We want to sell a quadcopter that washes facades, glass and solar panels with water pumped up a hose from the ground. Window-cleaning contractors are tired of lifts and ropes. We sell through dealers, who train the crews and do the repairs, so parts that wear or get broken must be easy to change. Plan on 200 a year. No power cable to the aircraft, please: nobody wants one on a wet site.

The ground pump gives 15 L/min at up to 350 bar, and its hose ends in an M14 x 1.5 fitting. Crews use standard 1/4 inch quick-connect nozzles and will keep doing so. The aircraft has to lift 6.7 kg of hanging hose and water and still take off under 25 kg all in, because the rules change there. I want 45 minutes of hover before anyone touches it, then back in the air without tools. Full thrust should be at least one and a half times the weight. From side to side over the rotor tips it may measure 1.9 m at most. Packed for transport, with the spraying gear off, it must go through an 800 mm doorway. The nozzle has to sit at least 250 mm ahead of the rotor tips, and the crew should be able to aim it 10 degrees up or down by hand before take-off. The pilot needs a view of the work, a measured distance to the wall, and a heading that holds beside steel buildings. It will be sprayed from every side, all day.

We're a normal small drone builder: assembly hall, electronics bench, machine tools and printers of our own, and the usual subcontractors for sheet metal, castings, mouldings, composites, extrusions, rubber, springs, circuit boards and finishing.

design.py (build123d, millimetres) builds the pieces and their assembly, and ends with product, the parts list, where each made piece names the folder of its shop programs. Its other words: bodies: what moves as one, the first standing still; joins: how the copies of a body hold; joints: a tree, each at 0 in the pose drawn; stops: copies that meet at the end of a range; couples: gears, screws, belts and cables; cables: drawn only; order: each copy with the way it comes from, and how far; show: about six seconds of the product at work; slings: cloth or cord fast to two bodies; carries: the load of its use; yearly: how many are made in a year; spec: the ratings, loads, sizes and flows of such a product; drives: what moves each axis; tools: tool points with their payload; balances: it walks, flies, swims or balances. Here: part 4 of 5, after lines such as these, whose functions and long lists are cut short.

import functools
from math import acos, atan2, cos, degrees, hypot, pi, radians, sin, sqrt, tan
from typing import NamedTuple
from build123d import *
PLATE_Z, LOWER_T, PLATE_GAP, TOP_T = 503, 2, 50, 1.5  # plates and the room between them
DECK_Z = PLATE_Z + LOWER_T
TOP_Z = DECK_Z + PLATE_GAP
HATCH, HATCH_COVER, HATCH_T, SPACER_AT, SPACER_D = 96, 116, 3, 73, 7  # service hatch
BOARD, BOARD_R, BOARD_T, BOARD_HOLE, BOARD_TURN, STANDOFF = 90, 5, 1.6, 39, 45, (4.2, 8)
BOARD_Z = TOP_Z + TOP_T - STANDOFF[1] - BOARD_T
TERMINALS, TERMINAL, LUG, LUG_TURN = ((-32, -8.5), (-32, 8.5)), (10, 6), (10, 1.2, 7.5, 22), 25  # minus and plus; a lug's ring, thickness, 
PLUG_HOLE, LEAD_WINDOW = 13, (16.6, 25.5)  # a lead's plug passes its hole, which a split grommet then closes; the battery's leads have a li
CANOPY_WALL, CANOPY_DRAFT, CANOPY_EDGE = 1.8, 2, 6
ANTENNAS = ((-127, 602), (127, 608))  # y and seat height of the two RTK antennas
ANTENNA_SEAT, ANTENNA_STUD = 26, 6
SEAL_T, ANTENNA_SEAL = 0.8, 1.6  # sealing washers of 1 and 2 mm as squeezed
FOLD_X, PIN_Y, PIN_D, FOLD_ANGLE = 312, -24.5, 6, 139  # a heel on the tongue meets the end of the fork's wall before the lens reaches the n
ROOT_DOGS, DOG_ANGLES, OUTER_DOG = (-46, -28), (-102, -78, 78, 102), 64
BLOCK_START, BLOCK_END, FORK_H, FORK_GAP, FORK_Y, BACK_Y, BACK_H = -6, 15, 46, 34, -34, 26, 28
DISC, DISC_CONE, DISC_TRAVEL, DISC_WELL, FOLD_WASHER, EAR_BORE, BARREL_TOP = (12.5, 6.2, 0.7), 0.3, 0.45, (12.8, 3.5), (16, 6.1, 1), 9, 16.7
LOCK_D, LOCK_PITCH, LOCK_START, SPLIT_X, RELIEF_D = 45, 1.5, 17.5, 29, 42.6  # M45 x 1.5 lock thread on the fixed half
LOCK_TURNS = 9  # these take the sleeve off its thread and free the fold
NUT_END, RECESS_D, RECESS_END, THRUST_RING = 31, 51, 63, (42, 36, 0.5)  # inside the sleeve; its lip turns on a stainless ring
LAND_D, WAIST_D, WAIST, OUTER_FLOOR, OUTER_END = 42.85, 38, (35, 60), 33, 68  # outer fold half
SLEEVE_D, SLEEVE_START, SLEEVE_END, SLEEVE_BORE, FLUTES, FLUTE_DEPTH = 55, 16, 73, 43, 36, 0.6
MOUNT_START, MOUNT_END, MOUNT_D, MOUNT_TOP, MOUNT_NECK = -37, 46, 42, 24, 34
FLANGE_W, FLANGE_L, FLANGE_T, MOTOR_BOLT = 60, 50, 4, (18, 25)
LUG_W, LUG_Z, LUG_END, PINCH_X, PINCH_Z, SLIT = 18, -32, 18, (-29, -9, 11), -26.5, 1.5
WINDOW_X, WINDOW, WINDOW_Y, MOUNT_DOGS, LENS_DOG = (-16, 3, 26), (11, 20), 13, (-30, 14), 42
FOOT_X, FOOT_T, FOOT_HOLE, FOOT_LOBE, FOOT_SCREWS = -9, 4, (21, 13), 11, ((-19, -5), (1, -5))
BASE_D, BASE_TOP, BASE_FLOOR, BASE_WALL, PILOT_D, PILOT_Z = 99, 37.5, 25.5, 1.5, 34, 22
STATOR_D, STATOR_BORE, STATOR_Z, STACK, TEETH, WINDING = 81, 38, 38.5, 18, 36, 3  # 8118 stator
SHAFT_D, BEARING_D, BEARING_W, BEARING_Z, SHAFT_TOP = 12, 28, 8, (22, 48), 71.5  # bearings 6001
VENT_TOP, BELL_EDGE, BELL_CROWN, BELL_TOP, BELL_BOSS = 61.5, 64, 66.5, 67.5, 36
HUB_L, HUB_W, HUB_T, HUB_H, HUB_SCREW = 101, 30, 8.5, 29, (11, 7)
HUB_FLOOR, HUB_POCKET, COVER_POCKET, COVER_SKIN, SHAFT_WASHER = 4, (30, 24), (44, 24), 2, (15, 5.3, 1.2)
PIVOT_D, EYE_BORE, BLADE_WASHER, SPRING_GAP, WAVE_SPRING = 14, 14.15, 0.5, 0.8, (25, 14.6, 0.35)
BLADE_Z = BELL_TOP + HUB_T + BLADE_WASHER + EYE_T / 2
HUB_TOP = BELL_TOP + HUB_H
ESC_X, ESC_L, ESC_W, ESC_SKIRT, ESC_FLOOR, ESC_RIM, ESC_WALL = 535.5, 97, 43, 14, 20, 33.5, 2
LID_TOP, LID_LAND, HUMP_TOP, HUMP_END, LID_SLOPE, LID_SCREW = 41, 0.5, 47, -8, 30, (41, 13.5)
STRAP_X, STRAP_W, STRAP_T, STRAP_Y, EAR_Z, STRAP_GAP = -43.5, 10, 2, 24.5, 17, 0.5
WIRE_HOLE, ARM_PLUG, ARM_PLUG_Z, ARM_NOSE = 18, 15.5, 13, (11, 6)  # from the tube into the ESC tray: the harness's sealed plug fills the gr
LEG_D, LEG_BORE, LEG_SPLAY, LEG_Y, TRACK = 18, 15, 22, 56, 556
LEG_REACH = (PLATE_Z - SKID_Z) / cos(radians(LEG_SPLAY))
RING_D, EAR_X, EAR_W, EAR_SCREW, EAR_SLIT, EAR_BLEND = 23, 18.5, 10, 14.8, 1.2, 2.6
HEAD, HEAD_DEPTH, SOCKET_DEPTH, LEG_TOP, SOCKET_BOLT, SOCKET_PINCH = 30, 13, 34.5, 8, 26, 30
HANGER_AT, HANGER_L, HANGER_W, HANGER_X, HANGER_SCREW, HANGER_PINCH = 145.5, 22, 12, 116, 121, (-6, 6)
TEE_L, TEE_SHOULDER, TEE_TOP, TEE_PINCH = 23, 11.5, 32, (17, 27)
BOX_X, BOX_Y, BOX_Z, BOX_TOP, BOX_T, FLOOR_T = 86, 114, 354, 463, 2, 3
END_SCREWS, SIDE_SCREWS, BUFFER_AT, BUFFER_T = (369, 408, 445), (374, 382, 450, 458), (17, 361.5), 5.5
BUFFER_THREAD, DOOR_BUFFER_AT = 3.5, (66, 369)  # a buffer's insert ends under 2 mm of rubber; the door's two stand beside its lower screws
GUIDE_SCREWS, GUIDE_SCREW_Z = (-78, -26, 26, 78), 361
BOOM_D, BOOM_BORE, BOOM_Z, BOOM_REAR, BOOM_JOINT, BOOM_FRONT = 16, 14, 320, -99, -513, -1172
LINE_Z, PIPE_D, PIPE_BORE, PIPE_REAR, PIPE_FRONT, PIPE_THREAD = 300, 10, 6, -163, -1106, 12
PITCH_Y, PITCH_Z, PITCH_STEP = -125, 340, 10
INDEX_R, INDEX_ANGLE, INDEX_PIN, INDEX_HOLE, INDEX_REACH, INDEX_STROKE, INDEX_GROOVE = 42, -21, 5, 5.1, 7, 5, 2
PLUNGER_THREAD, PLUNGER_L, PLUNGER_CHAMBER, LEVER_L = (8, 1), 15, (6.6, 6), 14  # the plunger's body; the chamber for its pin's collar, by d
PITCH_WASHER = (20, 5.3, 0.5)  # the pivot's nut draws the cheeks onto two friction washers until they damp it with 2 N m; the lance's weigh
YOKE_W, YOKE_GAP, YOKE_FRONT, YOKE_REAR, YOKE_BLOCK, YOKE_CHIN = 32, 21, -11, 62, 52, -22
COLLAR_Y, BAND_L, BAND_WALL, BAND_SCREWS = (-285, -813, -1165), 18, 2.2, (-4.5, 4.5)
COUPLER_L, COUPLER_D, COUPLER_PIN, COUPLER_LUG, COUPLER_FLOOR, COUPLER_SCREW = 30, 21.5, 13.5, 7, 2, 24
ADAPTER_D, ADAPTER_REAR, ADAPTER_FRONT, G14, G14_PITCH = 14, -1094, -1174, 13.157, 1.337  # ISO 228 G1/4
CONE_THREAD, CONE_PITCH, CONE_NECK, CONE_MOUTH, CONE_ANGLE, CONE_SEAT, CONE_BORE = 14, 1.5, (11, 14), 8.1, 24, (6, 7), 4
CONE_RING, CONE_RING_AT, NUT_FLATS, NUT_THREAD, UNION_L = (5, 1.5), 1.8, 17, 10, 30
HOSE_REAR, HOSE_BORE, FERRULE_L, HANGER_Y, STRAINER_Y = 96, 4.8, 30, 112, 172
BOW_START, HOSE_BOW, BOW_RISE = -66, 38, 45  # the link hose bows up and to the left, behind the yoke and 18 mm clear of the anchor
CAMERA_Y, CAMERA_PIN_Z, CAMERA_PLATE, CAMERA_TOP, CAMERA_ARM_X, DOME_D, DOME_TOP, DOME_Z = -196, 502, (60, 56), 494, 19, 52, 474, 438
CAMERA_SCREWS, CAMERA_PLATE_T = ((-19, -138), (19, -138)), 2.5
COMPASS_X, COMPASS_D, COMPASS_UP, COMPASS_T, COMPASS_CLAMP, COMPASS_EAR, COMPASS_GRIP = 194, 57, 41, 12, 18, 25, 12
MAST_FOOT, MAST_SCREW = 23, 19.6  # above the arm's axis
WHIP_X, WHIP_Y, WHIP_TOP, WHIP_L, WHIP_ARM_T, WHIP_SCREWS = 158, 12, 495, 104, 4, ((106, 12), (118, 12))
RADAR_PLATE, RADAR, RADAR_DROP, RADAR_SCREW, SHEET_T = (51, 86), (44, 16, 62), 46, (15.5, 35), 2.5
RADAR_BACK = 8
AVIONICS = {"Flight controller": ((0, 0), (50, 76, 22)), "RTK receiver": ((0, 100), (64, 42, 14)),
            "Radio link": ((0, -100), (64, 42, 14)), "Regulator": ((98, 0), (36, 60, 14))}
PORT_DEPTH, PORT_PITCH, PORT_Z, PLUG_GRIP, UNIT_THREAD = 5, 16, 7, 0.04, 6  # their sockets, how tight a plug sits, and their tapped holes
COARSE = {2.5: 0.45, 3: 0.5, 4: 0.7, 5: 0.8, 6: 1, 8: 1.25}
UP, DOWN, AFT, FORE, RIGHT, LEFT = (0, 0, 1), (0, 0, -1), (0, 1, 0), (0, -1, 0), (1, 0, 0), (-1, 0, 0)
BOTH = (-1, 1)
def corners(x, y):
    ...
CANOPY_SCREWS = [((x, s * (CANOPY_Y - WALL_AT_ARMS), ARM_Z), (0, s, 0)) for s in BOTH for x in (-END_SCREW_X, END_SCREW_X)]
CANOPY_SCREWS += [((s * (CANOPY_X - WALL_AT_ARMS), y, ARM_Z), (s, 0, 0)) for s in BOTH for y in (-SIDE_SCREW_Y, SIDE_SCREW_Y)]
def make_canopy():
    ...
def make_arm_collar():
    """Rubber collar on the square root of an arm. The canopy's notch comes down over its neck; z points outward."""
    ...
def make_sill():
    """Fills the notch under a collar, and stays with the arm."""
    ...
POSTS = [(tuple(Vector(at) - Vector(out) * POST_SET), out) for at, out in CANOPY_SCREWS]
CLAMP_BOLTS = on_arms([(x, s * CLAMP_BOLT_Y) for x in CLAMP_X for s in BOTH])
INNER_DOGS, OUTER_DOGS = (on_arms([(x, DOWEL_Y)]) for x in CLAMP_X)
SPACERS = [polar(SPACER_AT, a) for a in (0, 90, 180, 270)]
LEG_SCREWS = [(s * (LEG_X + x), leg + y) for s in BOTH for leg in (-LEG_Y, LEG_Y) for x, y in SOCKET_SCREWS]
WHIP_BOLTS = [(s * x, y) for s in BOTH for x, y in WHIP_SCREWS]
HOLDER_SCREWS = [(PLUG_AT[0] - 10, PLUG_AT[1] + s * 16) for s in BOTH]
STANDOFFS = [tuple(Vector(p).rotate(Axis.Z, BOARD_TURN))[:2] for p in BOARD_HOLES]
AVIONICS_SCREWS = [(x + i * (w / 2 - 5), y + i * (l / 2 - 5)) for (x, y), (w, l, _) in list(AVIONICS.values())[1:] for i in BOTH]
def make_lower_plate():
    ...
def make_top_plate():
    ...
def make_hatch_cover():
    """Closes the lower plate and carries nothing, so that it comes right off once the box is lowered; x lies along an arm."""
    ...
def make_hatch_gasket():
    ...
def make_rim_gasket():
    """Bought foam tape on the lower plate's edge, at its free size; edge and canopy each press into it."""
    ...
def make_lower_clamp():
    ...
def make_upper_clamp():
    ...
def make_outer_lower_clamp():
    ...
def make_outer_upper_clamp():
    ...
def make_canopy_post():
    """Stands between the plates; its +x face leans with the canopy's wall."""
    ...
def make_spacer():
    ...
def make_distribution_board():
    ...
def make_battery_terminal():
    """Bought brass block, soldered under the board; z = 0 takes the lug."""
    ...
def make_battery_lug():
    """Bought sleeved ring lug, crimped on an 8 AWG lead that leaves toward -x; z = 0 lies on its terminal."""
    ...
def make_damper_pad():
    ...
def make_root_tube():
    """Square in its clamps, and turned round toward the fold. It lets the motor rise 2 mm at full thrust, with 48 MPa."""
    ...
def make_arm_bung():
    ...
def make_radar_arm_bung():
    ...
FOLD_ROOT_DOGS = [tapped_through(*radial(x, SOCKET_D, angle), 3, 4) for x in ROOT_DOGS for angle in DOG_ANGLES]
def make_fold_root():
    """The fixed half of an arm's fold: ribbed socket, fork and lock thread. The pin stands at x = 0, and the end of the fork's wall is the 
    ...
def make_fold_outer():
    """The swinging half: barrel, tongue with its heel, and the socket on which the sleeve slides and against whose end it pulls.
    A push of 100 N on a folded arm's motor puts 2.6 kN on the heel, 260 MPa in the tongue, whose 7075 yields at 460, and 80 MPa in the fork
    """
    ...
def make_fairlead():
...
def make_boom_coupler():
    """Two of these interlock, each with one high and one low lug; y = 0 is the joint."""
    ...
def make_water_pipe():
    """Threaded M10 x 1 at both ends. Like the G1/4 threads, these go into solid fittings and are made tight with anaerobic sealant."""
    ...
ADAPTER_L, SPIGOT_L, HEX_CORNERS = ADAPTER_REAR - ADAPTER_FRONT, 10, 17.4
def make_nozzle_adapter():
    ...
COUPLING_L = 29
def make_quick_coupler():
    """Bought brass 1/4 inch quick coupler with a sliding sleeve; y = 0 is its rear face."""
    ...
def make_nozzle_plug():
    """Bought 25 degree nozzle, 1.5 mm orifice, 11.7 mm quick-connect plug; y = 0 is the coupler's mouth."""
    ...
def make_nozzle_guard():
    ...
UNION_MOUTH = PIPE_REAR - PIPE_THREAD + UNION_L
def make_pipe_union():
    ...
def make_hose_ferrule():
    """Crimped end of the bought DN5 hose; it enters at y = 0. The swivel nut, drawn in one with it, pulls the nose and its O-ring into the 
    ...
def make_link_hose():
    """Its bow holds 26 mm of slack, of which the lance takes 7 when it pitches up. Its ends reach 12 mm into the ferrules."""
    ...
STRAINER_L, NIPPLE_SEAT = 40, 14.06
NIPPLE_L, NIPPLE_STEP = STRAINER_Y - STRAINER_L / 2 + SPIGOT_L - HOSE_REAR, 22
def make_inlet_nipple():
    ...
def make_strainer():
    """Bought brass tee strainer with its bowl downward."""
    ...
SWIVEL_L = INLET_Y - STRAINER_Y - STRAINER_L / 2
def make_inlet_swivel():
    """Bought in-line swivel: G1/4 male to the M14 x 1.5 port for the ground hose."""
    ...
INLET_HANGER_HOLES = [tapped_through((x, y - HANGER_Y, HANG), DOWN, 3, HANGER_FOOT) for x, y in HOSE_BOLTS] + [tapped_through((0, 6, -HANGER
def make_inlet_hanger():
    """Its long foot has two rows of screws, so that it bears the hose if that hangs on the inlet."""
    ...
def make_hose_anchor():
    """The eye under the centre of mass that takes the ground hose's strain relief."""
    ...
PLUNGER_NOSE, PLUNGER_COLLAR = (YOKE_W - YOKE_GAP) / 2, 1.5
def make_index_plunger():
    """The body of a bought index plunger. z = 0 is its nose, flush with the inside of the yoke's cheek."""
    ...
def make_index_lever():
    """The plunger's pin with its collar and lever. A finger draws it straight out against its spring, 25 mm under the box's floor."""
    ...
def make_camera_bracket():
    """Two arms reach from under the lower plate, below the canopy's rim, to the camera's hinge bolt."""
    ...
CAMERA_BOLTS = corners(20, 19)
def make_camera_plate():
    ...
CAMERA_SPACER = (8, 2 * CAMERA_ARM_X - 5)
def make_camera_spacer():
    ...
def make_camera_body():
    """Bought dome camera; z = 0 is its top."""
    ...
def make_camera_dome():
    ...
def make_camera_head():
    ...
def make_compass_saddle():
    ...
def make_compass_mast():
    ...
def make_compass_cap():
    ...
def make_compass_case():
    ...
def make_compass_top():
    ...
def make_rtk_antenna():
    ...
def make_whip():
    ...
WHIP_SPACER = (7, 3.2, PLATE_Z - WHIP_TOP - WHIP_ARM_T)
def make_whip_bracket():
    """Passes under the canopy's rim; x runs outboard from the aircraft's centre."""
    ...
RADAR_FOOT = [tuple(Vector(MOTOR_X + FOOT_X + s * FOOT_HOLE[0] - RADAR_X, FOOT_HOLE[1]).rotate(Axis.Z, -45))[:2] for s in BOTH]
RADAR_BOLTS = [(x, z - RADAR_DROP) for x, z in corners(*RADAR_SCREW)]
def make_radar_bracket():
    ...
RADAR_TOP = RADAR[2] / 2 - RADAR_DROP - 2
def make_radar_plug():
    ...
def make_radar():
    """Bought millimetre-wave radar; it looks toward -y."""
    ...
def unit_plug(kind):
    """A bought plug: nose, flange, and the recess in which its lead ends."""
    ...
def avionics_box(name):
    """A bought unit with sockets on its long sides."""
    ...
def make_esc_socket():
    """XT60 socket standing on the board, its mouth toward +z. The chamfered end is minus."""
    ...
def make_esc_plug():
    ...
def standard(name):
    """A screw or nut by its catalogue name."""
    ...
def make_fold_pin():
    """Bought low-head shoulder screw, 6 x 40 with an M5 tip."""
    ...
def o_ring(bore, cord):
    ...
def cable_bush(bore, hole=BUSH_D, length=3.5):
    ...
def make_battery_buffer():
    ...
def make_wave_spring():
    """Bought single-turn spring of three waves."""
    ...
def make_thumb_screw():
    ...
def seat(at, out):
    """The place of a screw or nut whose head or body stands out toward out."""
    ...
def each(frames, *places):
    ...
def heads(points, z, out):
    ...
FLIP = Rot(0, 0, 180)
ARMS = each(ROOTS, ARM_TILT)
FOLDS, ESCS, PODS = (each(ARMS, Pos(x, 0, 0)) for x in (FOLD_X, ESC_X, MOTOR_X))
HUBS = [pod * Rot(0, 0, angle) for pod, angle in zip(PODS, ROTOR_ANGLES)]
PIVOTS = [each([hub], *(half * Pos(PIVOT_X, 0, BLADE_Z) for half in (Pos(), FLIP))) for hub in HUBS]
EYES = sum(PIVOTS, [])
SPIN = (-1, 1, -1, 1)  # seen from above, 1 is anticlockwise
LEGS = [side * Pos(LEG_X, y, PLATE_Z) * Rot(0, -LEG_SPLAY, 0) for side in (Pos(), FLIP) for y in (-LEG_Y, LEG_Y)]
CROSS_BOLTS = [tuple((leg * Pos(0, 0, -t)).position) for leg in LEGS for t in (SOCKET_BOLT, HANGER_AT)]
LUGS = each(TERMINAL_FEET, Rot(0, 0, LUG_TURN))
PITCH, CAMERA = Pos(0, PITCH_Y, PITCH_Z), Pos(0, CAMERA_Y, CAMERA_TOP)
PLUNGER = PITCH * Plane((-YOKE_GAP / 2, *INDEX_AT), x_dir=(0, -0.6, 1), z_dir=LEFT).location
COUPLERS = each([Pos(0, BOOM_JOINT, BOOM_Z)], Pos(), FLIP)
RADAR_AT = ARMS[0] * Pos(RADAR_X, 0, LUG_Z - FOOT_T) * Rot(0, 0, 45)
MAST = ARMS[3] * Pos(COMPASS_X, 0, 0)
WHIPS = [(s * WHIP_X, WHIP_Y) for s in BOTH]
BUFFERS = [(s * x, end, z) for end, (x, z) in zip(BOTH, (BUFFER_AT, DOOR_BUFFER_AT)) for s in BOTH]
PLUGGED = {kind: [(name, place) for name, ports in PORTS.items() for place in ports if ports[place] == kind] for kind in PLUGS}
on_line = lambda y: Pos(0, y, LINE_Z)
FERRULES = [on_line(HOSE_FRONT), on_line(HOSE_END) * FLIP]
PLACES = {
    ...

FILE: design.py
    "Nozzle plug": [on_line(ADAPTER_FRONT - COUPLING_L)],
    "Nozzle guard": [on_line(ADAPTER_FRONT - COUPLING_L)],
    "Link hose": [on_line(0) * Rot(0, BOW_RISE, 0)],
    "Pipe union": [on_line(UNION_MOUTH) * FLIP],
    "Hose ferrule": FERRULES,
    "Cone seal": each(FERRULES, seat((0, NUT_THREAD - FERRULE_L - CONE_RING_AT, 0), AFT)),
    "Inlet nipple": [on_line(HOSE_REAR)],
    "Inlet hanger": [on_line(HANGER_Y)],
    "Strainer": [on_line(STRAINER_Y)],
    "Inlet swivel": [on_line(STRAINER_Y + STRAINER_L / 2)],
    "Hose anchor": [Pos(0, 0, BOX_Z - FLOOR_T)],
    "Camera bracket": [Pos()],
    "Camera plate": [CAMERA],
    "Camera spacer": [seat((-CAMERA_SPACER[1] / 2, CAMERA_Y, CAMERA_PIN_Z), RIGHT)],
    "Camera body": [CAMERA],
    "Camera head": [Pos(0, CAMERA_Y, DOME_TOP)],
    "Camera dome": [Pos(0, CAMERA_Y, DOME_TOP)],
    "Compass saddle": ARMS[3:],
    "Compass mast": [MAST * Pos(0, 0, MAST_FOOT)],
    "Compass cap": ARMS[3:],
    "Compass case": [MAST * Pos(0, 0, COMPASS_UP)],
    "Compass top": [MAST * Pos(0, 0, COMPASS_UP + COMPASS_T - 3)],
    "Antenna seal": [Pos(0, y, z) for y, z in ANTENNAS],
    "RTK antenna": [Pos(0, y, z + ANTENNA_SEAL) for y, z in ANTENNAS],
    "Whip bracket": [Pos(0, WHIP_Y, WHIP_TOP) * side for side in (FLIP, Pos())],
    "Whip spacer": [Pos(*p, WHIP_TOP + WHIP_ARM_T) for p in WHIP_BOLTS],
    "Whip": [Pos(*p, WHIP_TOP) for p in WHIPS],
    "Radar bracket": [RADAR_AT],
    "Radar": [RADAR_AT],
    "Radar plug": [RADAR_AT * Pos(0, 0, RADAR_TOP)],
    "Door screw": [seat((s * POST_X, BOX_Y, z), AFT) for s in BOTH for z in END_SCREWS[::2]],
}

# Stainless screws and nuts: catalogue name and places. Those in metal threads are set with medium threadlocker
FASTENERS = {
    "Clamp bolt": ("ISO4762 M4x35", heads(CLAMP_BOLTS, PLATE_Z, DOWN)),
    "Root screw": ("ISO4762 M4x14", heads(OUTER_DOGS, PLATE_Z, DOWN)),
    "Inner root screw": ("ISO4762 M4x12", heads(INNER_DOGS, PLATE_Z, DOWN)),
    "Clamp screw": ("ISO7380 M4x8", heads(CLAMP_BOLTS, TOP_Z + TOP_T, UP)),
    "Post screw": ("ISO7380 M3x8", heads([at for at, _ in POSTS], PLATE_Z, DOWN)),
    "Deck screw": ("ISO7380 M3x8", heads([at for at, _ in POSTS] + SPACERS, TOP_Z + TOP_T, UP)),
    "Hatch screw": ("ISO7380 M3x12", heads(SPACERS, PLATE_Z - HATCH_T, DOWN)),
    "Canopy screw": ("ISO7380 M3x8", [seat(Vector(at) + Vector(out) * SEAL_T, out) for at, out in CANOPY_SCREWS]),
    "Standoff screw": ("ISO7380 M3x6", heads(STANDOFFS, BOARD_Z, DOWN)),
    "Terminal screw": ("ISO7380 M5x6", each(LUGS, seat((0, 0, -LUG[1]), DOWN))),
    "Unit screw": ("ISO7380 M3x6", heads(AVIONICS_SCREWS, TOP_Z, DOWN)),
    "Socket screw": ("ISO7380 M3x8", heads(LEG_SCREWS, DECK_Z, UP)),
    "Bracket screw": ("TAPPING 2.9x9.5", heads(HOLDER_SCREWS + list(CAMERA_SCREWS), DECK_Z, UP)),
    "Whip screw": ("ISO7380 M3x10", heads(WHIP_BOLTS, DECK_Z, UP)),
    "Antenna nut": ("ISO4035 M6", [seat((0, y, z - CANOPY_WALL), DOWN) for y, z in ANTENNAS] + heads(WHIPS, WHIP_TOP + WHIP_ARM_T, UP)),
    "Fold root screw": ("ISO7380 M3x4", each(FOLDS, *(seat(dog.at, -Vector(dog.along)) for dog in FOLD_ROOT_DOGS))),  # their tips end inside the tube's wall
    "Fold outer screw": ("ISO4026 M3x5", each(FOLDS, *(seat((OUTER_DOG, 0, s * (LAND_D / 2 - 0.2)), (0, 0, s)) for s in BOTH))),
    "Mount bolt": ("ISO4762 M4x16", each(PODS, *(seat((x, -LUG_W / 2, PINCH_Z), FORE) for x in PINCH_X))),
    "Mount screw": ("ISO7380 M3x5", each(PODS, *(seat((x, s * MOUNT_D / 2, 0), (0, s, 0)) for x in MOUNT_DOGS for s in BOTH))),
    "Lens screw": ("ISO7380 M3x5", each(PODS, *(seat((LENS_DOG, s * MOUNT_D / 2, 0), (0, s, 0)) for s in BOTH))),
    "Foot screw": ("ISO7380 M3x10", each(PODS, *heads(FOOT_SCREWS, LUG_Z - FOOT_T, DOWN))),
    "Motor screw": ("ISO4762 M4x12", each(PODS, *heads(corners(*MOTOR_BOLT), MOUNT_STEP, DOWN))),
    "Shaft screw": ("ISO7380 M5x10", each(HUBS, seat((0, 0, PILOT_Z - SHAFT_WASHER[2]), DOWN), Pos(0, 0, SHAFT_TOP + SHAFT_WASHER[2]))),
    "Hub screw": ("ISO4762 M4x10", each(HUBS, *heads(corners(*HUB_SCREW), BELL_TOP + HUB_FLOOR, UP))),
    "Blade bolt": ("ISO4762 M8x30", each(EYES, Pos(0, 0, HUB_TOP - BLADE_Z))),
    "Lid screw": ("ISO7380 M3x16", each(ESCS, *heads(corners(*LID_SCREW), ESC_FLOOR, DOWN))),
    "Strap screw": ("TAPPING 2.2x9.5", each(ESCS, *heads([(STRAP_X, s * STRAP_Y) for s in BOTH], ESC_FLOOR, UP))),
    "Pinch screw": ("ISO4762 M3x10", [leg * seat((EAR_SCREW, EAR_W / 2, z), AFT) for leg in LEGS
                                      for z in (-SOCKET_PINCH, *(t - HANGER_AT for t in HANGER_PINCH), *(t - LEG_REACH for t in TEE_PINCH))]),
    "Leg bolt": ("ISO4762 M3x30", [seat((x, y - RING_D / 2, z), FORE) for x, y, z in CROSS_BOLTS]),
    "Leg nut": ("ISO10511 M3", [seat((x, y + RING_D / 2, z), AFT) for x, y, z in CROSS_BOLTS]),
    "Hanger screw": ("ISO4762 M4x10", heads(corners(HANGER_SCREW, LEG_Y), BOX_Z - FLOOR_T, DOWN)),
    "Front screw": ("ISO7380 M3x8", [seat((s * POST_X, -BOX_Y, z), FORE) for s in BOTH for z in END_SCREWS]),
    "Side screw": ("ISO7380 M3x8", [seat((s * BOX_X, y, z), (s, 0, 0)) for s in BOTH for y in (-POST_Y, POST_Y) for z in SIDE_SCREWS]),
    "Guide screw": ("TAPPING 2.9x9.5", [seat((s * BOX_X, y, GUIDE_SCREW_Z), (s, 0, 0)) for s in BOTH for y in GUIDE_SCREWS]),
    "Floor screw": ("ISO7380 M3x10", heads(corners(POST_X, POST_Y), BOX_Z - FLOOR_T, DOWN)),
    "Rail screw": ("ISO7380 M3x6", heads(RAIL_BOLTS, BOX_Z - FLOOR_T, DOWN)),
    "Buffer screw": ("ISO7380 M3x5", [seat((x, end * BOX_Y, z), (0, end, 0)) for x, end, z in BUFFERS]),
    "Keel screw": ("ISO7380 M3x8", heads(YOKE_BOLTS + HOSE_BOLTS + ANCHOR_BOLTS, BOX_Z, UP)),
    "Pitch bolt": ("ISO7380 M5x40", [PITCH * seat((YOKE_W / 2, 0, 0), RIGHT)]),
    "Pitch nut": ("ISO10511 M5", [PITCH * seat((-YOKE_W / 2, 0, 0), LEFT)]),
    "Nipple screw": ("ISO4026 M4x5", [seat(Vector(0, HANGER_Y, LINE_Z) + INLET_HANGER_HOLES[-1].at, DOWN)]),
    "Collar screw": ("TAPPING 2.2x9.5", [seat((PINCH_W / 2, y + dy, BOOM_Z + PINCH_UP), RIGHT) for y in COLLAR_Y for dy in BAND_SCREWS]
                     + each(COUPLERS, seat((PINCH_W / 2, COUPLER_SCREW, PINCH_UP), RIGHT))),
    "Coupler screw": ("TAPPING 2.2x13", each(COUPLERS, Pos(COUPLER_PIN, 0, COUPLER_LUG))),
    "Camera screw": ("ISO7380 M2.5x8", each([CAMERA], *heads(CAMERA_BOLTS, CAMERA_PLATE_T, UP))),
    "Camera bolt": ("ISO7380 M4x16", [seat((s * (CAMERA_ARM_X + 5.5), CAMERA_Y, CAMERA_PIN_Z), (s, 0, 0)) for s in BOTH]),
    "Compass screw": ("ISO4762 M3x20", each(ARMS[3:], *heads([(COMPASS_X, s * COMPASS_EAR) for s in BOTH], COMPASS_GRIP / 2, UP))),
    "Compass nut": ("ISO10511 M3", each(ARMS[3:], *heads([(COMPASS_X, s * COMPASS_EAR) for s in BOTH], -COMPASS_GRIP / 2, DOWN))),
    "Mast screw": ("ISO7380 M3x8", [MAST * seat((0, 0, MAST_SCREW), DOWN)]),
    "Radar bracket screw": ("ISO7380 M3x6", each([RADAR_AT], *heads(RADAR_FOOT, -SHEET_T, DOWN))),
    "Radar screw": ("ISO7380 M2.5x6", each([RADAR_AT], *(seat((x, RADAR_BACK + SHEET_T, z), AFT) for x, z in RADAR_BOLTS))),
}
PLACES |= {name: places for name, (_, places) in FASTENERS.items()}


def copies(name, piece=None):
    piece = standard(FASTENERS[name][0]) if piece is None else piece
    return [place * piece for place in PLACES[name]]


if __name__ == "__main__":
    assembly = Compound(children=[
        *copies("Lower plate", make_lower_plate()),  # Lower plate
        *copies("Top plate", make_top_plate()),  # Top plate
        *copies("Hatch cover", make_hatch_cover()),  # Hatch cover
        *copies("Hatch gasket", make_hatch_gasket()),  # Hatch gasket
        *copies("Lead grommet", cable_bush(2.5, PLUG_HOLE)),  # Lead grommet
        *copies("Lead bush", cable_bush(2.5)),  # Lead bush
        *copies("Coax bush", cable_bush(1.8)),  # Coax bush
        *copies("Rim gasket", make_rim_gasket()),  # Rim gasket
        *copies("Lower clamp", make_lower_clamp()),  # Lower clamp
        *copies("Upper clamp", make_upper_clamp()),  # Upper clamp
        *copies("Outer lower clamp", make_outer_lower_clamp()),  # Outer lower clamp
        *copies("Outer upper clamp", make_outer_upper_clamp()),  # Outer upper clamp
        *copies("Canopy post", make_canopy_post()),  # Canopy post
        *copies("Spacer", make_spacer()),  # Spacer
        *copies("Canopy", make_canopy()),  # Canopy
        *copies("Canopy seal", plain_ring(7, 3, SEAL_T)),  # Canopy seal
        *copies("Arm collar", make_arm_collar()),  # Arm collar
        *copies("Sill", make_sill()),  # Sill
        *copies("Distribution board", make_distribution_board()),  # Distribution board
        *copies("Board standoff", plain_ring(STANDOFF[0], 3, STANDOFF[1])),  # Board standoff
        *copies("Battery terminal", make_battery_terminal()),  # Battery terminal
        *copies("Battery lug", make_battery_lug()),  # Battery lug
        *copies("ESC socket", make_esc_socket()),  # ESC socket
        *copies("ESC plug", make_esc_plug()),  # ESC plug
        *copies("Damper pad", make_damper_pad()),  # Damper pad
        *copies("Flight controller", avionics_box("Flight controller")),  # Flight controller
        *copies("RTK receiver", avionics_box("RTK receiver")),  # RTK receiver
        *copies("Radio link", avionics_box("Radio link")),  # Radio link
        *copies("Regulator", avionics_box("Regulator")),  # Regulator
        *copies("Signal plug", unit_plug("Signal plug")),  # Signal plug
        *copies("Feed plug", unit_plug("Feed plug")),  # Feed plug
        *copies("Twelve volt plug", unit_plug("Twelve volt plug")),  # Twelve volt plug
        *copies("Five volt plug", unit_plug("Five volt plug")),  # Five volt plug
        *copies("Coax plug", unit_plug("Coax plug")),  # Coax plug
        *copies("Root tube", make_root_tube()),  # Root tube
        *copies("Radar arm bung", make_radar_arm_bung()),  # Radar arm bung
        *copies("Arm bung", make_arm_bung()),  # Arm bung
        *copies("Fold root", make_fold_root()),  # Fold root
        *copies("Fold outer", make_fold_outer()),  # Fold outer
        *copies("Lock sleeve", make_lock_sleeve()),  # Lock sleeve
        *copies("Fold pin", make_fold_pin()),  # Fold pin
        *copies("Fold bush", make_fold_bush()),  # Fold bush
        *copies("Fold spring", make_disc_spring()),  # Fold spring
        *copies("Fold washer", plain_ring(*FOLD_WASHER)),  # Fold washer
        *copies("Sleeve seal", o_ring(35, 1.5)),  # Sleeve seal
        *copies("Thrust ring", plain_ring(*THRUST_RING)),  # Thrust ring
        *copies("Fairlead", make_fairlead()),  # Fairlead
        *copies("Harness anchor", make_harness_anchor()),  # Harness anchor
        *copies("Arm tube", make_arm_tube()),  # Arm tube

        *copies("Motor mount", make_motor_mount()),  # Motor mount
        *copies("Pod foot", make_pod_foot()),  # Pod foot
        *copies("Motor base", make_motor_base()),  # Motor base
        *copies("Stator", make_stator()),  # Stator
        *copies("Phase bush", cable_bush(3.5)),  # Phase bush
        *copies("Bearing outer", plain_ring(BEARING_D, 17.3, BEARING_W)),  # Bearing outer
        *copies("Bearing inner", plain_ring(17.1, SHAFT_D, BEARING_W)),  # Bearing inner
        *copies("Shaft spacer", make_shaft_spacer()),  # Shaft spacer
        *copies("Motor shaft", make_motor_shaft()),  # Motor shaft
        *copies("Bell cap", make_bell_cap()),  # Bell cap
        *copies("Rotor yoke", make_rotor_yoke()),  # Rotor yoke
        *copies("Magnet ring", make_magnet_ring()),  # Magnet ring
        *copies("Shaft washer", plain_ring(*SHAFT_WASHER)),  # Shaft washer
        *copies("Blade hub", make_blade_hub()),  # Blade hub
        *copies("Hub cover", make_hub_cover()),  # Hub cover
        *copies("Blade CW", make_blade_cw()),  # Blade CW
        *copies("Blade CCW", make_blade_ccw()),  # Blade CCW
        *copies("Pivot bush", make_pivot_bush()),  # Pivot bush
        *copies("Blade washer", plain_ring(HUB_W - 2, EYE_BORE, BLADE_WASHER)),  # Blade washer
        *copies("Wave spring", make_wave_spring()),  # Wave spring
        *copies("Tip lens", make_tip_lens()),  # Tip lens
        *copies("Tip light", make_tip_light()),  # Tip light
        *copies("Light plug", unit_plug("Signal plug")),  # Light plug
        *copies("ESC tray", make_esc_tray()),  # ESC tray
        *copies("ESC lid", make_esc_lid()),  # ESC lid
        *copies("ESC", make_esc()),  # ESC
        *copies("Lid gasket", make_lid_gasket()),  # Lid gasket
        *copies("Tray bush", cable_bush(3.5, length=2.5)),  # Tray bush
        *copies("Phase plug", make_phase_plug()),  # Phase plug
        *copies("Arm plug", make_arm_plug()),  # Arm plug
        *copies("Wire grommet", cable_bush(ARM_PLUG, WIRE_HOLE, 7.5)),  # Wire grommet
        *copies("ESC strap", make_esc_strap()),  # ESC strap
        *copies("Leg socket", make_leg_socket()),  # Leg socket
        *copies("Leg tube", make_leg_tube()),  # Leg tube
        *copies("Box hanger", make_box_hanger()),  # Box hanger
        *copies("Skid tee", make_skid_tee()),  # Skid tee
        *copies("Skid tube", make_skid_tube()),  # Skid tube
        *copies("Skid foam", make_skid_foam()),  # Skid foam
        *copies("Box floor", make_box_floor()),  # Box floor
        *copies("Box front", make_box_front()),  # Box front
        *copies("Box door", make_box_door()),  # Box door
        *copies("Box side", make_box_side()),  # Box side
        *copies("Box lid", make_box_lid()),  # Box lid
        *copies("Box post", make_box_post()),  # Box post
        *copies("Box rail", make_box_rail()),  # Box rail
        *copies("Battery buffer", make_battery_buffer()),  # Battery buffer
        *copies("Battery guide", make_battery_guide()),  # Battery guide
        *copies("Battery", make_battery()),  # Battery
        *copies("Socket holder", make_socket_holder()),  # Socket holder
        *copies("Battery socket", make_battery_socket()),  # Battery socket
        *copies("Battery plug", make_battery_plug()),  # Battery plug
        *copies("Lance yoke", make_lance_yoke()),  # Lance yoke
        *copies("Boom socket", make_boom_socket()),  # Boom socket
        *copies("Pitch washer", plain_ring(*PITCH_WASHER)),  # Pitch washer
        *copies("Index plunger", make_index_plunger()),  # Index plunger
        *copies("Index lever", make_index_lever()),  # Index lever
        *copies("Rear boom", make_rear_boom()),  # Rear boom
        *copies("Front boom", make_front_boom()),  # Front boom
        *copies("Boom spigot", make_boom_spigot()),  # Boom spigot
        *copies("Boom coupler", make_boom_coupler()),  # Boom coupler
        *copies("Line collar", make_line_collar()),  # Line collar
        *copies("Nozzle collar", make_nozzle_collar()),  # Nozzle collar
        *copies("Water pipe", make_water_pipe()),  # Water pipe
        *copies("Nozzle adapter", make_nozzle_adapter()),  # Nozzle adapter
        *copies("Quick coupler", make_quick_coupler()),  # Quick coupler
        *copies("Nozzle plug", make_nozzle_plug()),  # Nozzle plug
        *copies("Nozzle guard", make_nozzle_guard()),  # Nozzle guard
        *copies("Link hose", make_link_hose()),  # Link hose
        *copies("Pipe union", make_pipe_union()),  # Pipe union
        *copies("Hose ferrule", make_hose_ferrule()),  # Hose ferrule
        *copies("Cone seal", o_ring(*CONE_RING)),  # Cone seal
        *copies("Inlet nipple", make_inlet_nipple()),  # Inlet nipple
        *copies("Inlet hanger", make_inlet_hanger()),  # Inlet hanger
        *copies("Strainer", make_strainer()),  # Strainer
        *copies("Inlet swivel", make_inlet_swivel()),  # Inlet swivel
        *copies("Hose anchor", make_hose_anchor()),  # Hose anchor
        *copies("Camera bracket", make_camera_bracket()),  # Camera bracket
        *copies("Camera plate", make_camera_plate()),  # Camera plate
        *copies("Camera spacer", make_camera_spacer()),  # Camera spacer
        *copies("Camera body", make_camera_body()),  # Camera body
        *copies("Camera head", make_camera_head()),  # Camera head
        *copies("Camera dome", make_camera_dome()),  # Camera dome
        *copies("Compass saddle", make_compass_saddle()),  # Compass saddle
        *copies("Compass mast", make_compass_mast()),  # Compass mast
        *copies("Compass cap", make_compass_cap()),  # Compass cap
        *copies("Compass case", make_compass_case()),  # Compass case
        *copies("Compass top", make_compass_top()),  # Compass top
        *copies("Antenna seal", plain_ring(22, ANTENNA_STUD, ANTENNA_SEAL)),  # Antenna seal
        *copies("RTK antenna", make_rtk_antenna()),  # RTK antenna
        *copies("Whip bracket", make_whip_bracket()),  # Whip bracket
        *copies("Whip spacer", plain_ring(*WHIP_SPACER)),  # Whip spacer
        *copies("Whip", make_whip()),  # Whip
        *copies("Radar bracket", make_radar_bracket()),  # Radar bracket
        *copies("Radar", make_radar()),  # Radar
        *copies("Radar plug", make_radar_plug()),  # Radar plug
        *copies("Door screw", make_thumb_screw()),  # Door screw
        *copies("Clamp bolt"),  # Clamp bolt
        *copies("Root screw"),  # Root screw
        *copies("Inner root screw"),  # Inner root screw
        *copies("Clamp screw"),  # Clamp screw
        *copies("Post screw"),  # Post screw
        *copies("Deck screw"),  # Deck screw
        *copies("Hatch screw"),  # Hatch screw
        *copies("Canopy screw"),  # Canopy screw
        *copies("Standoff screw"),  # Standoff screw
        *copies("Terminal screw"),  # Terminal screw
        *copies("Unit screw"),  # Unit screw
        *copies("Socket screw"),  # Socket screw
        *copies("Bracket screw"),  # Bracket screw
        *copies("Whip screw"),  # Whip screw
        *copies("Antenna nut"),  # Antenna nut
        *copies("Fold root screw"),  # Fold root screw
        *copies("Fold outer screw"),  # Fold outer screw
        *copies("Mount bolt"),  # Mount bolt
        *copies("Mount screw"),  # Mount screw
        *copies("Lens screw"),  # Lens screw
        *copies("Foot screw"),  # Foot screw
        *copies("Motor screw"),  # Motor screw
        *copies("Shaft screw"),  # Shaft screw
        *copies("Hub screw"),  # Hub screw
        *copies("Blade bolt"),  # Blade bolt
        *copies("Lid screw"),  # Lid screw
        *copies("Strap screw"),  # Strap screw
        *copies("Pinch screw"),  # Pinch screw
        *copies("Leg bolt"),  # Leg bolt
        *copies("Leg nut"),  # Leg nut
        *copies("Hanger screw"),  # Hanger screw
        *copies("Front screw"),  # Front screw
        *copies("Side screw"),  # Side screw
        *copies("Guide screw"),  # Guide screw
        *copies("Floor screw"),  # Floor screw
        *copies("Rail screw"),  # Rail screw
        *copies("Buffer screw"),  # Buffer screw
        *copies("Keel screw"),  # Keel screw
        *copies("Pitch bolt"),  # Pitch bolt
        *copies("Pitch nut"),  # Pitch nut
        *copies("Nipple screw"),  # Nipple screw
        *copies("Collar screw"),  # Collar screw
        *copies("Coupler screw"),  # Coupler screw
        *copies("Camera screw"),  # Camera screw
        *copies("Camera bolt"),  # Camera bolt
        *copies("Compass screw"),  # Compass screw
        *copies("Compass nut"),  # Compass nut
        *copies("Mast screw"),  # Mast screw
        *copies("Radar bracket screw"),  # Radar bracket screw
        *copies("Radar screw"),  # Radar screw
    ])


# ---------------------------------------------------------------- The product
def every(*names):
    return [f"{name}-{n + 1}" for name in names for n in range(len(PLACES[name]))]


def share(k, *names, of=4):
    """The copies that belong to arm or leg k."""
    return [copy for name in names for copy in every(name)[k * len(PLACES[name]) // of:(k + 1) * len(PLACES[name]) // of]]


def point(frame, *p):
    return [round(v, 3) for v in (frame * Pos(*p)).position]


def way(frame, direction):
    return [round(v, 6) for v in (frame * Pos(*direction)).position - frame.position]


def place_of(copy):
    name, _, n = copy.rpartition("-")
    return PLACES[name][int(n) - 1]


def put(what, direction=UP, travel=40, frame=Pos()):
    return {"put": [what] if isinstance(what, str) else what, "from": way(frame, direction), "travel": travel}


def drive_in(screws, travel=None):
    """One step for each direction from which these screws or nuts come."""
    ways = {}
    for copy in screws:
        ways.setdefault(tuple(round(v, 4) + 0.0 for v in way(place_of(copy), UP)), []).append(copy)
    length = lambda copy: float((FASTENERS.get(copy.rpartition("-")[0], ("x9",))[0] + "x9").split("x")[1]) + 2
    return [put(same, direction, travel or max(map(length, same))) for direction, same in ways.items()]


def group(name, steps, *arrival):
    return [{"group": name, "steps": steps}, put(f"@{name}", *arrival)]


def made(folder, material, finish, *threads):
    return {"folder": folder, "material": material, "finish": finish} | ({"threads": list(threads)} if threads else {})


def bought(name, material, finish, grams, *threads):
    return {"bought": name, "material": material, "finish": finish, "grams": grams} | ({"threads": list(threads)} if threads else {})


def thread(male, d, start, end, pitch=None):
    return {"male": male, "d": d, "pitch": pitch or COARSE[d], "from": list(start), "to": list(end)}


def unit(name, label, grams):
    w, l, _ = AVIONICS[name][1]
    holes = [(s * (w / 2 - 5), s * (l / 2 - 5)) for s in BOTH if name != "Flight controller"]
    return bought(label, "aluminium 6061-T6", "#30343a paint", grams, *(thread(False, 3, (*p, 0), (*p, UNIT_THREAD)) for p in holes))


AL, STRONG_AL, LAMINATE, NYLON, STAINLESS = "aluminium 6061-T6", "aluminium 7075-T6", "phenolic laminate", "PA6-GF30", "stainless steel 303"
BLACK, PAINT, CARBON, DARK, GREY = "#19191b anodised", "#19191b paint", "#232325 plastic", "#1d1d1f plastic", "#39393b plastic"
HOSE = "high-pressure hose DN5 400 bar, bend radius 35, with DKOS 6S ends: M14x1.5 swivel nuts and NBR O-rings"
NOZZLE, DOME_CAMERA, COMPASS = "quick-connect nozzle 25 degrees 1.5 mm", "FPV dome camera 12 V 3 W", "GNSS and compass puck 5 V"
MOTOR, BEARING = "frameless outrunner motor 8118, 100 rpm/V, 52 V 3000 W", "sealed ball bearing 6001-2RS C3, 12 x 28 x 8"
INDEX_PLUNGER = "spring index plunger with lever, M8 x 1, pin 5 x 7, stroke 5, 6 to 18 N"
CONE_END = thread(True, CONE_THREAD, (0, 0, 0), (0, CONE_NECK[0], 0), CONE_PITCH)

PIECES = {
    "Lower plate": made("lower_plate", AL, BLACK),
    "Top plate": made("top_plate", AL, BLACK),
    "Hatch cover": made("hatch_cover", LAMINATE, CARBON),
    "Hatch gasket": made("hatch_gasket", "foam", "black foam"),
    "Lower clamp": made("lower_clamp", AL, BLACK),
    "Upper clamp": made("upper_clamp", AL, BLACK),
    "Outer lower clamp": made("outer_lower_clamp", AL, BLACK),
    "Outer upper clamp": made("outer_upper_clamp", AL, BLACK),
    "Canopy post": made("canopy_post", AL, "aluminium"),
    "Spacer": made("spacer", AL, "aluminium"),
    "Canopy": made("canopy", "ASA", "#e6e6e6 plastic"),
    "Arm collar": made("arm_collar", "rubber EPDM", "#2c2c2e rubber"),
    "Sill": made("sill", "ASA", "#e6e6e6 plastic"),
    "Distribution board": made("distribution_board", "FR4", "green"),
    "Damper pad": made("damper_pad", "foam", "grey foam"),
    "Root tube": made("root_tube", AL, BLACK),
    "Arm bung": made("arm_bung", "rubber EPDM", "black rubber"),
    "Radar arm bung": made("radar_arm_bung", "rubber EPDM", "black rubber"),
    "Fold root": made("fold_root", AL, BLACK, thread(True, LOCK_D, (LOCK_START, 0, 0), (SPLIT_X, 0, 0), LOCK_PITCH)),
    "Fold outer": made("fold_outer", STRONG_AL, BLACK),
    "Fairlead": made("fairlead", "PA12", DARK),
    "Harness anchor": made("harness_anchor", "PA12", DARK),
    "Fold bush": made("fold_bush", STAINLESS, "stainless steel"),
    "Lock sleeve": made("lock_sleeve", "aluminium 6063-T6", BLACK, thread(False, LOCK_D, (SLEEVE_START, 0, 0), (NUT_END, 0, 0), LOCK_PITCH)),
    "Motor mount": made("motor_mount", "aluminium 6063-T6", BLACK),
    "Pod foot": made("pod_foot", "aluminium 5052-H32", BLACK),
    "Motor base": made("motor_base", AL, BLACK),
    "Shaft spacer": made("shaft_spacer", AL, "aluminium"),
    "Pivot bush": made("pivot_bush", AL, BLACK),
    "Motor shaft": made("motor_shaft", STAINLESS, "stainless steel"),
    "Bell cap": made("bell_cap", AL, BLACK),
    "Rotor yoke": made("rotor_yoke", "mild steel S235", PAINT),
    "Blade hub": made("blade_hub", AL, BLACK),
    "Hub cover": made("hub_cover", AL, BLACK),
    "Blade CW": made("blade_cw", NYLON, GREY),
    "Blade CCW": made("blade_ccw", NYLON, GREY),
    "Tip lens": made("tip_lens", "PC", "clear"),
    "ESC tray": made("esc_tray", NYLON, DARK),
    "ESC lid": made("esc_lid", AL, BLACK),
    "Lid gasket": made("lid_gasket", "foam", "black foam"),
    "ESC strap": made("esc_strap", "PA12", DARK),
    "Leg socket": made("leg_socket", AL, BLACK),
    "Box hanger": made("box_hanger", AL, BLACK),
    "Skid tee": made("skid_tee", AL, BLACK),
    "Skid foam": made("skid_foam", "foam", "#39393b foam"),
    "Box floor": made("box_floor", STRONG_AL, BLACK),
    "Box front": made("box_front", LAMINATE, GREY),
    "Box door": made("box_door", LAMINATE, GREY),
    "Box side": made("box_side", LAMINATE, GREY),
    "Box lid": made("box_lid", LAMINATE, CARBON),
    "Box post": made("box_post", AL, BLACK),
    "Box rail": made("box_rail", AL, BLACK),
    "Battery guide": made("battery_guide", "PA12", DARK),
    "Socket holder": made("socket_holder", "PA12", DARK),
    "Lance yoke": made("lance_yoke", AL, BLACK, thread(False, PLUNGER_THREAD[0], PLUNGER_HOLE.at, (-YOKE_GAP / 2, *INDEX_AT), PLUNGER_THREAD[1])),
    "Boom socket": made("boom_socket", AL, BLACK),
    "Boom coupler": made("boom_coupler", "PA12", DARK),
    "Line collar": made("line_collar", "PA12", DARK),
    "Nozzle collar": made("nozzle_collar", "PA12", DARK),
    "Water pipe": made("water_pipe", "stainless steel 304", PAINT, thread(True, PIPE_D, (0, 0, 0), (0, PIPE_THREAD, 0), 1),
                       thread(True, PIPE_D, (0, PIPE_REAR - PIPE_FRONT - PIPE_THREAD, 0), (0, PIPE_REAR - PIPE_FRONT, 0), 1)),
    "Nozzle adapter": made("nozzle_adapter", STAINLESS, PAINT, thread(True, G14, (0, -SPIGOT_L, 0), (0, -2, 0), G14_PITCH), thread(False, PIPE_D, (0, ADAPTER_L - PIPE_THREAD, 0), (0, ADAPTER_L, 0), 1)),
    "Pipe union": made("pipe_union", STAINLESS, "stainless steel", CONE_END, thread(False, PIPE_D, (0, UNION_L - PIPE_THREAD, 0), (0, UNION_L, 0), 1)),
    "Inlet nipple": made("inlet_nipple", STAINLESS, "stainless steel", CONE_END, thread(True, G14, (0, NIPPLE_L - SPIGOT_L + 2, 0), (0, NIPPLE_L, 0), G14_PITCH)),
    "Inlet hanger": made("inlet_hanger", AL, BLACK),
    "Hose anchor": made("hose_anchor", AL, BLACK),
    "Camera bracket": made("camera_bracket", "PA12", DARK),
    "Camera plate": made("camera_plate", "PA12", GREY),
    "Camera spacer": made("camera_spacer", AL, "aluminium"),
    "Compass saddle": made("compass_saddle", "PA12", DARK),
    "Compass mast": made("compass_mast", AL, BLACK),
    "Compass cap": made("compass_cap", "PA12", DARK),
    "Whip bracket": made("whip_bracket", "aluminium 5052-H32", BLACK),
    "Radar bracket": made("radar_bracket", "aluminium 5052-H32", BLACK),
    "Arm tube": bought("carbon tube 35 x 32 x 332", "carbon fibre", CARBON, 81),
    "Leg tube": bought("carbon tube 18 x 15 x 506", "carbon fibre", CARBON, 61),
    "Skid tube": bought("carbon tube 16 x 14 x 440", "carbon fibre", CARBON, 32),
    "Rear boom": bought("carbon tube 16 x 14 x 412", "carbon fibre", CARBON, 30),
    "Front boom": bought("carbon tube 16 x 14 x 657", "carbon fibre", CARBON, 48),
    "Boom spigot": bought("ground carbon tube 13.9 x 10 x 474", "carbon fibre", CARBON, 54),
    "Stator": bought(MOTOR, "electrical steel M270-35A", "copper", 330),
    "Magnet ring": bought(MOTOR, "neodymium", "nickel", 95),
    "Phase bush": bought("silicone cable bush 5.5 x 3.5", "silicone", "black rubber", 0.1),
    "Tray bush": bought("short silicone cable bush 5.5 x 3.5", "silicone", "black rubber", 0.1),
    "Lead grommet": bought("split silicone grommet 13 x 2.5", "silicone", "black rubber", 0.8),
    "Lead bush": bought("split silicone cable bush 5.5 x 2.5", "silicone", "black rubber", 0.1),
    "Coax bush": bought("split silicone cable bush 5.5 x 1.8", "silicone", "black rubber", 0.1),
    "Wire grommet": bought("EPDM sleeve grommet 18 x 15.5", "rubber EPDM", "black rubber", 0.9),
    "Whip spacer": bought("round spacer 7 x 3.2 x 4", AL, BLACK, 0.3),
    "Bearing outer": bought(BEARING, "bearing steel 100Cr6", "steel", 15),
    "Bearing inner": bought(BEARING, "bearing steel 100Cr6", "steel", 7),
    "Rim gasket": bought("self-adhesive EPDM foam tape 4 x 4, 950 long", "foam", "black foam", 2),
    "Canopy seal": bought("silicone sealing washer 7 x 3 x 1", "silicone", "#d8d8d8 rubber", 0.05),
    "Antenna seal": bought("EPDM sealing washer 22 x 6 x 2", "rubber EPDM", "black rubber", 0.8),
    "Shaft washer": bought("large washer ISO 7093 M5", "stainless steel 304", "stainless steel", 1.4),
    "Blade washer": bought("PTFE washer 28 x 14.15 x 0.5", "PTFE", DARK, 0.5),
    "Wave spring": bought("wave spring 25 x 14.6 x 0.35, 1.3 free, 120 N at 0.8", "stainless spring steel 301", "blackened steel", 0.9) | {"flexible": True},
    "Fold pin": bought("low-head shoulder screw 6 x 40 M5", "stainless steel 304", "stainless steel", 11, thread(True, 5, (0, 0, -(FORK_H + FORK_GAP) / 2), (0, 0, -FORK_H))),
    "Fold spring": bought("disc spring DIN 2093 A 12.5, 12.5 x 6.2 x 0.7, 1 free, 670 N at 0.775", "stainless spring steel 301", "stainless steel", 0.5) | {"flexible": True},
    "Fold washer": bought("friction washer 16 x 6.1 x 1", LAMINATE, DARK, 0.25),
    "Pitch washer": bought("friction washer 20 x 5.3 x 0.5", LAMINATE, DARK, 0.2),
    "Sleeve seal": {"bought": "ORING 35x1.5"},
    "Thrust ring": bought("shim ring 42 x 36 x 0.5", "stainless steel 304", "stainless steel", 1.4),
    "ESC": bought("field-oriented ESC module for 14S, 100 V 80 A, potted, with CAN telemetry", "FR4", "#20402a plastic", 55),
    "Arm plug": bought("overmoulded hybrid plug, 2 x 45 A and 6 signal contacts", "PA6", DARK, 5),
    "Phase plug": bought("sleeved bullet plug 3.5 mm, 80 A peak", "brass C360", DARK, 1.2),
    "Tip light": bought("LED navigation light module 12 V 2 W", "FR4", "#55585c plastic", 4),
    "ESC socket": bought("XT60 upright board socket 60 A", "PA6", "#e0b020 plastic", 4),
    "ESC plug": bought("XT60 plug 60 A", "PA6", "#e0b020 plastic", 4),
    "Board standoff": {"bought": "STANDOFF M3x8"},
    "Battery terminal": bought("solder-in screw terminal M5, 85 A continuous", "brass C360", "tin", 4, thread(False, 5, (0, 0, 0), (0, 0, TERMINAL[1]))),
    "Battery lug": bought("sleeved ring lug M5 for 8 AWG", "copper", "tin", 3),
    "Flight controller": unit("Flight controller", "flight controller 5 V 3 W with IMU and barometer", 90),
    "RTK receiver": unit("RTK receiver", "dual-antenna RTK receiver 5 V 2 W", 50),
    "Radio link": unit("Radio link", "2.4 GHz control and video link 12 V 5 W", 55),
    "Regulator": unit("Regulator", "regulator 100 V to 12 V 4 A and 5 V 4 A", 45),
    "Signal plug": bought("keyed crimp plug, 1.25 mm pitch", "PA6", "#ece8dc plastic", 0.3),
    "Light plug": bought("keyed crimp plug, 1.25 mm pitch", "PA6", "#ece8dc plastic", 0.3),
    "Feed plug": bought("XT30 plug 500 V 15 A", "PA6", "#e0b020 plastic", 1),
    "Twelve volt plug": bought("keyed power plug, 3 mm pitch, 8 A", "PA6", DARK, 0.6),
    "Five volt plug": bought("keyed power plug, 2 mm pitch, 5 A", "PA6", "#b02820 plastic", 0.5),
    "Coax plug": bought("MMCX plug 50 ohm", "brass C360", "brass", 0.5),
    "Radar plug": bought("sealed round plug 4.8 mm, 4 poles", "PA6", DARK, 0.4),
    "Battery": bought("lithium battery pack 14S 51.8 V 41 Ah in a hard case with handle, 150 A fuse, protection board and thermistor", "ABS", "#1a1a1c plastic", 7500),
    "Battery socket": bought("anti-spark battery socket 150 A, keyed, with shrouded pins", "PA6", "#c8641e plastic", 15),
    "Battery plug": bought("anti-spark battery plug 150 A, keyed, with female contacts", "PA6", "#c8641e plastic", 15),
    "Battery buffer": bought("rubber buffer 8 x 5.5 with M3 insert", "rubber", "black rubber", 0.7, thread(False, 3, (0, 0, 0), (0, 0, BUFFER_THREAD))),
    "Door screw": bought("knurled thumb screw DIN 464 M3 x 8", "stainless steel 304", "blackened steel", 4, thread(True, 3, (0, 0, 0), (0, 0, -8))),
    "Index plunger": bought(INDEX_PLUNGER, "stainless steel 304", "blackened steel", 6, thread(True, PLUNGER_THREAD[0], (0, 0, 0), (0, 0, PLUNGER_NOSE), PLUNGER_THREAD[1])),
    "Index lever": bought(INDEX_PLUNGER, "stainless steel 304", "blackened steel", 8),
    "Quick coupler": bought("quick coupler 1/4 inch, G1/4 female, 400 bar", "brass C360", "brass", 40, thread(False, G14, (0, 0, 0), (0, -SPIGOT_L - 1, 0), G14_PITCH)),
    "Nozzle plug": bought(NOZZLE, "stainless steel 304", "stainless steel", 13),
    "Nozzle guard": bought(NOZZLE, "PP", "#3fd9a4 plastic", 2),
    "Link hose": bought(HOSE, "rubber NBR", "black rubber", 35),
    "Hose ferrule": bought(HOSE, "stainless steel 304", "blackened steel", 26, thread(False, CONE_THREAD, (0, NUT_THREAD - FERRULE_L, 0), (0, -FERRULE_L, 0), CONE_PITCH)),
    "Cone seal": bought(HOSE, "rubber NBR", "black rubber", 0.05),
    "Strainer": bought("tee strainer G1/4, 400 bar", "brass C360", "brass", 110, *(thread(False, G14, (0, s * STRAINER_L / 2, 0), (0, s * (STRAINER_L / 2 - SPIGOT_L - 0.5), 0), G14_PITCH) for s in BOTH)),
    "Inlet swivel": bought("in-line swivel G1/4 to M14x1.5, 400 bar", "stainless steel 304", "stainless steel", 150, thread(True, G14, (0, -SPIGOT_L, 0), (0, 0, 0), G14_PITCH),
                           thread(False, 14, (0, SWIVEL_L - 11, 0), (0, SWIVEL_L, 0), 1.5)),
    "Camera body": bought(DOME_CAMERA, "ABS", DARK, 50, *(thread(False, 2.5, (*p, 0), (*p, -6)) for p in CAMERA_BOLTS)),
    "Camera head": bought(DOME_CAMERA, "ABS", "#9a9a9c plastic", 25),
    "Camera dome": bought(DOME_CAMERA, "PC", "clear", 11),
    "Compass case": bought(COMPASS, "ABS", DARK, 30),
    "Compass top": bought(COMPASS, "ABS", "#e6e6e6 plastic", 8),
    "RTK antenna": bought("helical RTK antenna with M6 bulkhead stud", "ABS", DARK, 18, thread(True, ANTENNA_STUD, (0, 0, 0), (0, 0, -8))),
    "Whip": bought("2.4 GHz whip antenna with M6 bulkhead stud", "ABS", DARK, 9, thread(True, ANTENNA_STUD, (0, 0, 0), (0, 0, 8))),
    "Radar": bought("millimetre-wave ranging radar 12 V 2 W", "ABS", "#2e2e30 plastic", 70, *(thread(False, 2.5, (x, RADAR_BACK, z), (x, RADAR_BACK - 4, z)) for x, z in RADAR_BOLTS)),
} | {name: {"bought": size, "finish": "stainless steel"} for name, (size, _) in FASTENERS.items()}
for name in ("Front screw", "Side screw", "Buffer screw", "Hanger screw", "Mount bolt", "Motor screw", "Lens screw", "Collar screw", "Hub screw", "Shaft screw", "Pitch bolt", "Pitch nut", "Foot screw", "Radar screw"):
    PIECES[name]["finish"] = "blackened steel"

QUARTERS = ("front right", "rear right", "rear left", "front left")
OUTER_ARM = ("Fold outer", "Fold spring", "Harness anchor", "Thrust ring", "Arm tube", "Fold outer screw", "Motor mount", "Mount bolt", "Mount screw", "Lens screw", "Pod foot", "Foot screw",
             "Motor base", "Motor screw", "Stator", "Phase bush", "Bearing outer", "Tip lens", "Tip light", "Light plug", "ESC tray", "ESC lid", "Lid gasket", "ESC", "Tray bush", "Phase plug",
             "Arm plug", "Wire grommet", "ESC strap", "Lid screw", "Strap screw")
ROTOR = ("Motor shaft", "Bell cap", "Rotor yoke", "Magnet ring", "Bearing inner", "Shaft spacer", "Shaft washer", "Shaft screw", "Blade hub", "Hub cover", "Hub screw",
         "Pivot bush", "Blade washer", "Wave spring", "Blade bolt")
RADAR_PIECES = every("Radar bracket", "Radar", "Radar plug", "Radar bracket screw", "Radar screw", "Lead bush")
LANCE = every("Boom socket", "Pitch washer", "Rear boom", "Front boom", "Boom spigot", "Boom coupler", "Line collar", "Nozzle collar", "Collar screw", "Coupler screw",
              "Pipe union", "Water pipe", "Nozzle adapter", "Quick coupler", "Nozzle plug", "Nozzle guard")


def blades(k):
    return share(k // 2, "Blade CCW" if SPIN[k] > 0 else "Blade CW", of=2)


UNLOCKED = 360 * LOCK_TURNS
bodies = {"frame": ["Lower plate-1"], "lance": LANCE + ["Hose ferrule-1", "Cone seal-1"], "index lever": ["Index lever-1"]}
joints = [
    {"name": "lance pitch", "type": "hinge", "on": "frame", "moves": "lance", "at": point(PITCH, 0, 0, 0), "axis": LEFT, "range": [-PITCH_STEP, PITCH_STEP],
     "after": {"lance index": INDEX_STROKE}, "holds_by": ["Index lever-1", "Boom socket-1"]},
    {"name": "lance index", "type": "slide", "on": "frame", "moves": "index lever", "at": point(PLUNGER, 0, 0, 0), "axis": LEFT, "range": [0, INDEX_STROKE]},
]
stops = [{"joint": "lance pitch", "at": -PITCH_STEP, "between": ["Boom socket-1", "Box floor-1"]}, {"joint": "lance pitch", "at": PITCH_STEP, "between": ["Index lever-1", "Boom socket-1"]}]
stops += [{"joint": "lance index", "at": at, "between": ["Index lever-1", "Index plunger-1"]} for at in (0, INDEX_STROKE)]
couples, drives, joins = [], [], []
for k, quarter in enumerate(QUARTERS):
    one = lambda name: share(k, name)[0]
    arm, rotor, sleeve = f"{quarter} arm", f"{quarter} rotor", f"{quarter} sleeve"
    bodies |= {arm: share(k, *OUTER_ARM) + RADAR_PIECES * (k == 0), rotor: share(k, *ROTOR), sleeve: share(k, "Lock sleeve", "Sleeve seal")}
    joints += [
        {"name": f"{quarter} fold", "type": "hinge", "on": "frame", "moves": arm, "at": point(FOLDS[k], 0, PIN_Y, 0), "axis": way(FOLDS[k], DOWN), "range": [0, FOLD_ANGLE],
         "after": {f"{quarter} lock.turn": UNLOCKED, f"{quarter} blade 1": 90, f"{quarter} blade 2": -90}, "holds_by": [one("Fold washer"), one("Fold outer")]},
        {"name": f"{quarter} lock", "type": "turn-slide", "on": arm, "moves": sleeve, "at": point(FOLDS[k], 0, 0, 0), "axis": way(FOLDS[k], RIGHT), "range": [0, LOCK_TURNS * LOCK_PITCH]},
        {"name": rotor, "type": "hinge", "on": arm, "moves": rotor, "at": point(PODS[k], 0, 0, STATOR_Z), "axis": way(PODS[k], (0, 0, SPIN[k]))},
    ]
    # The thread drives the sleeve only until it comes off. From there it slides by hand, and stays where its O-ring holds it
    couples.append({"follows": f"{quarter} lock.slide", "drive": f"{quarter} lock.turn", "ratio": LOCK_PITCH / 360, "between": [one("Lock sleeve"), one("Fold root")]})
    stops += [{"joint": f"{quarter} fold", "at": at, "between": [one("Fold outer"), one("Fold root")]} for at in (0, FOLD_ANGLE)]
    # Direct drive, 0.095 N m per A of phase current: 32 A for good, and 80 A peak while it gathers speed. At 24.9 kg it hovers at 2,730 rpm with 2.1 N m, and it lifts 115 N at 3,750 rpm with 4 N m
    drives.append({"joint": rotor, "by": [one("Stator"), one("Magnet ring")], "rated": 3, "peak": 7.6, "speed": 22500, "brake": False})
    for j, blade in enumerate(blades(k)):
        name = f"{quarter} blade {j + 1}"
        bodies[name] = [blade]
        joints.append({"name": name, "type": "hinge", "on": rotor, "moves": name, "at": point(PIVOTS[k][j], 0, 0, 0), "axis": way(PODS[k], UP), "range": [-90, 90],
                       "holds_by": [share(k, "Blade washer")[2 * j + 1], blade]})
    joins += [[one(a), one(b), how] for a, b, how in (
        ("Root tube", "Fold root", "glue"), ("Arm tube", "Fold outer", "glue"), ("Motor mount", "Arm tube", "clamp"), ("Stator", "Motor base", "glue"), ("Motor shaft", "Bell cap", "press"),
        ("Bell cap", "Rotor yoke", "press"), ("Magnet ring", "Rotor yoke", "glue"), ("Tip light", "Tip lens", "glue"), ("Light plug", "Tip light", "press"), ("ESC", "ESC tray", "glue"),
        ("Arm plug", "ESC", "press"), ("Lid gasket", "ESC tray", "glue"), ("Fold washer", "Fold root", "glue"), ("Fairlead", "Fold root", "glue"), ("Harness anchor", "Fold outer", "glue"),
        ("Wire grommet", "ESC tray", "press"), ("ESC tray", "Arm tube", "clamp"), ("ESC strap", "Arm tube", "clamp"), ("Arm collar", "Root tube", "glue"), ("Sill", "Arm collar", "glue"), ("Thrust ring", "Fold outer", "glue"),
        ("Leg socket", "Leg tube", "clamp"), ("Box hanger", "Leg tube", "clamp"), ("Skid tee", "Leg tube", "clamp"))]
    joins += [[copy, one(host), "press"] for name, host in (("Bearing outer", "Motor base"), ("Phase bush", "Motor base"), ("Tray bush", "ESC tray"), ("Phase plug", "ESC")) for copy in share(k, name)]
    joins += [[every("Radar arm bung", "Arm bung")[k], one("Root tube"), "glue"]]
    joins += [[one("ESC socket"), "Distribution board-1", "solder"]]
    joins += [[one(name), f"Skid tube-{k // 2 + 1}", "glue"] for name in ("Skid tee", "Skid foam")]

joins += [
    ["Rim gasket-1", "Lower plate-1", "glue"], ["Damper pad-1", "Top plate-1", "glue"], ["Flight controller-1", "Damper pad-1", "glue"], *([washer, "Boom socket-1", "glue"] for washer in every("Pitch washer")),
    *([standoff, "Top plate-1", "press"] for standoff in every("Board standoff")), *([terminal, "Distribution board-1", "solder"] for terminal in every("Battery terminal")),
    ["Hatch gasket-1", "Hatch cover-1", "glue"], ["Battery socket-1", "Socket holder-1", "glue"], ["Rear boom-1", "Boom socket-1", "glue"], ["Boom spigot-1", "Rear boom-1", "glue"],
    ["Boom coupler-1", "Rear boom-1", "clamp"], ["Boom coupler-2", "Front boom-1", "clamp"], ["Line collar-1", "Rear boom-1", "clamp"], ["Line collar-2", "Front boom-1", "clamp"],
    ["Nozzle collar-1", "Front boom-1", "clamp"], ["Compass case-1", "Compass mast-1", "glue"], ["Compass saddle-1", "Root tube-4", "clamp"], ["Compass cap-1", "Root tube-4", "clamp"],
    *([bush, "Lower plate-1", "press"] for bush in every("Lead grommet") + every("Coax bush")[:2]), *([bush, "Top plate-1", "press"] for bush in every("Coax bush")[2:]), ["Lead bush-1", "Motor mount-1", "press"],
    # Balls under the coupler's sliding sleeve lock the nozzle, and let it go without a tool
    ["Nozzle plug-1", "Quick coupler-1", "snap"],
    # Plugs are held by their sprung contacts and are pulled by hand
    ["Battery plug-1", "Battery socket-1", "press"], ["Radar plug-1", "Radar-1", "press"], *([*pair, "press"] for pair in zip(every("ESC plug"), every("ESC socket"))),
    *([plug, f"{name}-1", "press"] for kind, ports in PLUGGED.items() for plug, (name, _) in zip(every(kind), ports)),
]


def cable(d, colour, *stations):
    """Stations are (body, frame, point) or (body, frame, point, direction); without one the cable runs on smoothly."""
    spots = [Vector(point(frame, *p)) for _, frame, p, *_ in stations]
    through = []
    for n, (body, frame, _, *given) in enumerate(stations):
        before, after = spots[max(n - 1, 0)], spots[min(n + 1, len(spots) - 1)]
        smooth = sum(((b - a).normalized() for a, b in ((before, spots[n]), (spots[n], after)) if (b - a).length), Vector())
        through.append([body, list(spots[n]), way(frame, given[0]) if given else [round(v, 4) for v in smooth.normalized()]])
    return {"d": d, "finish": f"{colour} rubber", "through": through}


def fixed(*points, frame=Pos()):
    return [("frame", frame, *(p if isinstance(p[0], tuple) else (p,))) for p in points]
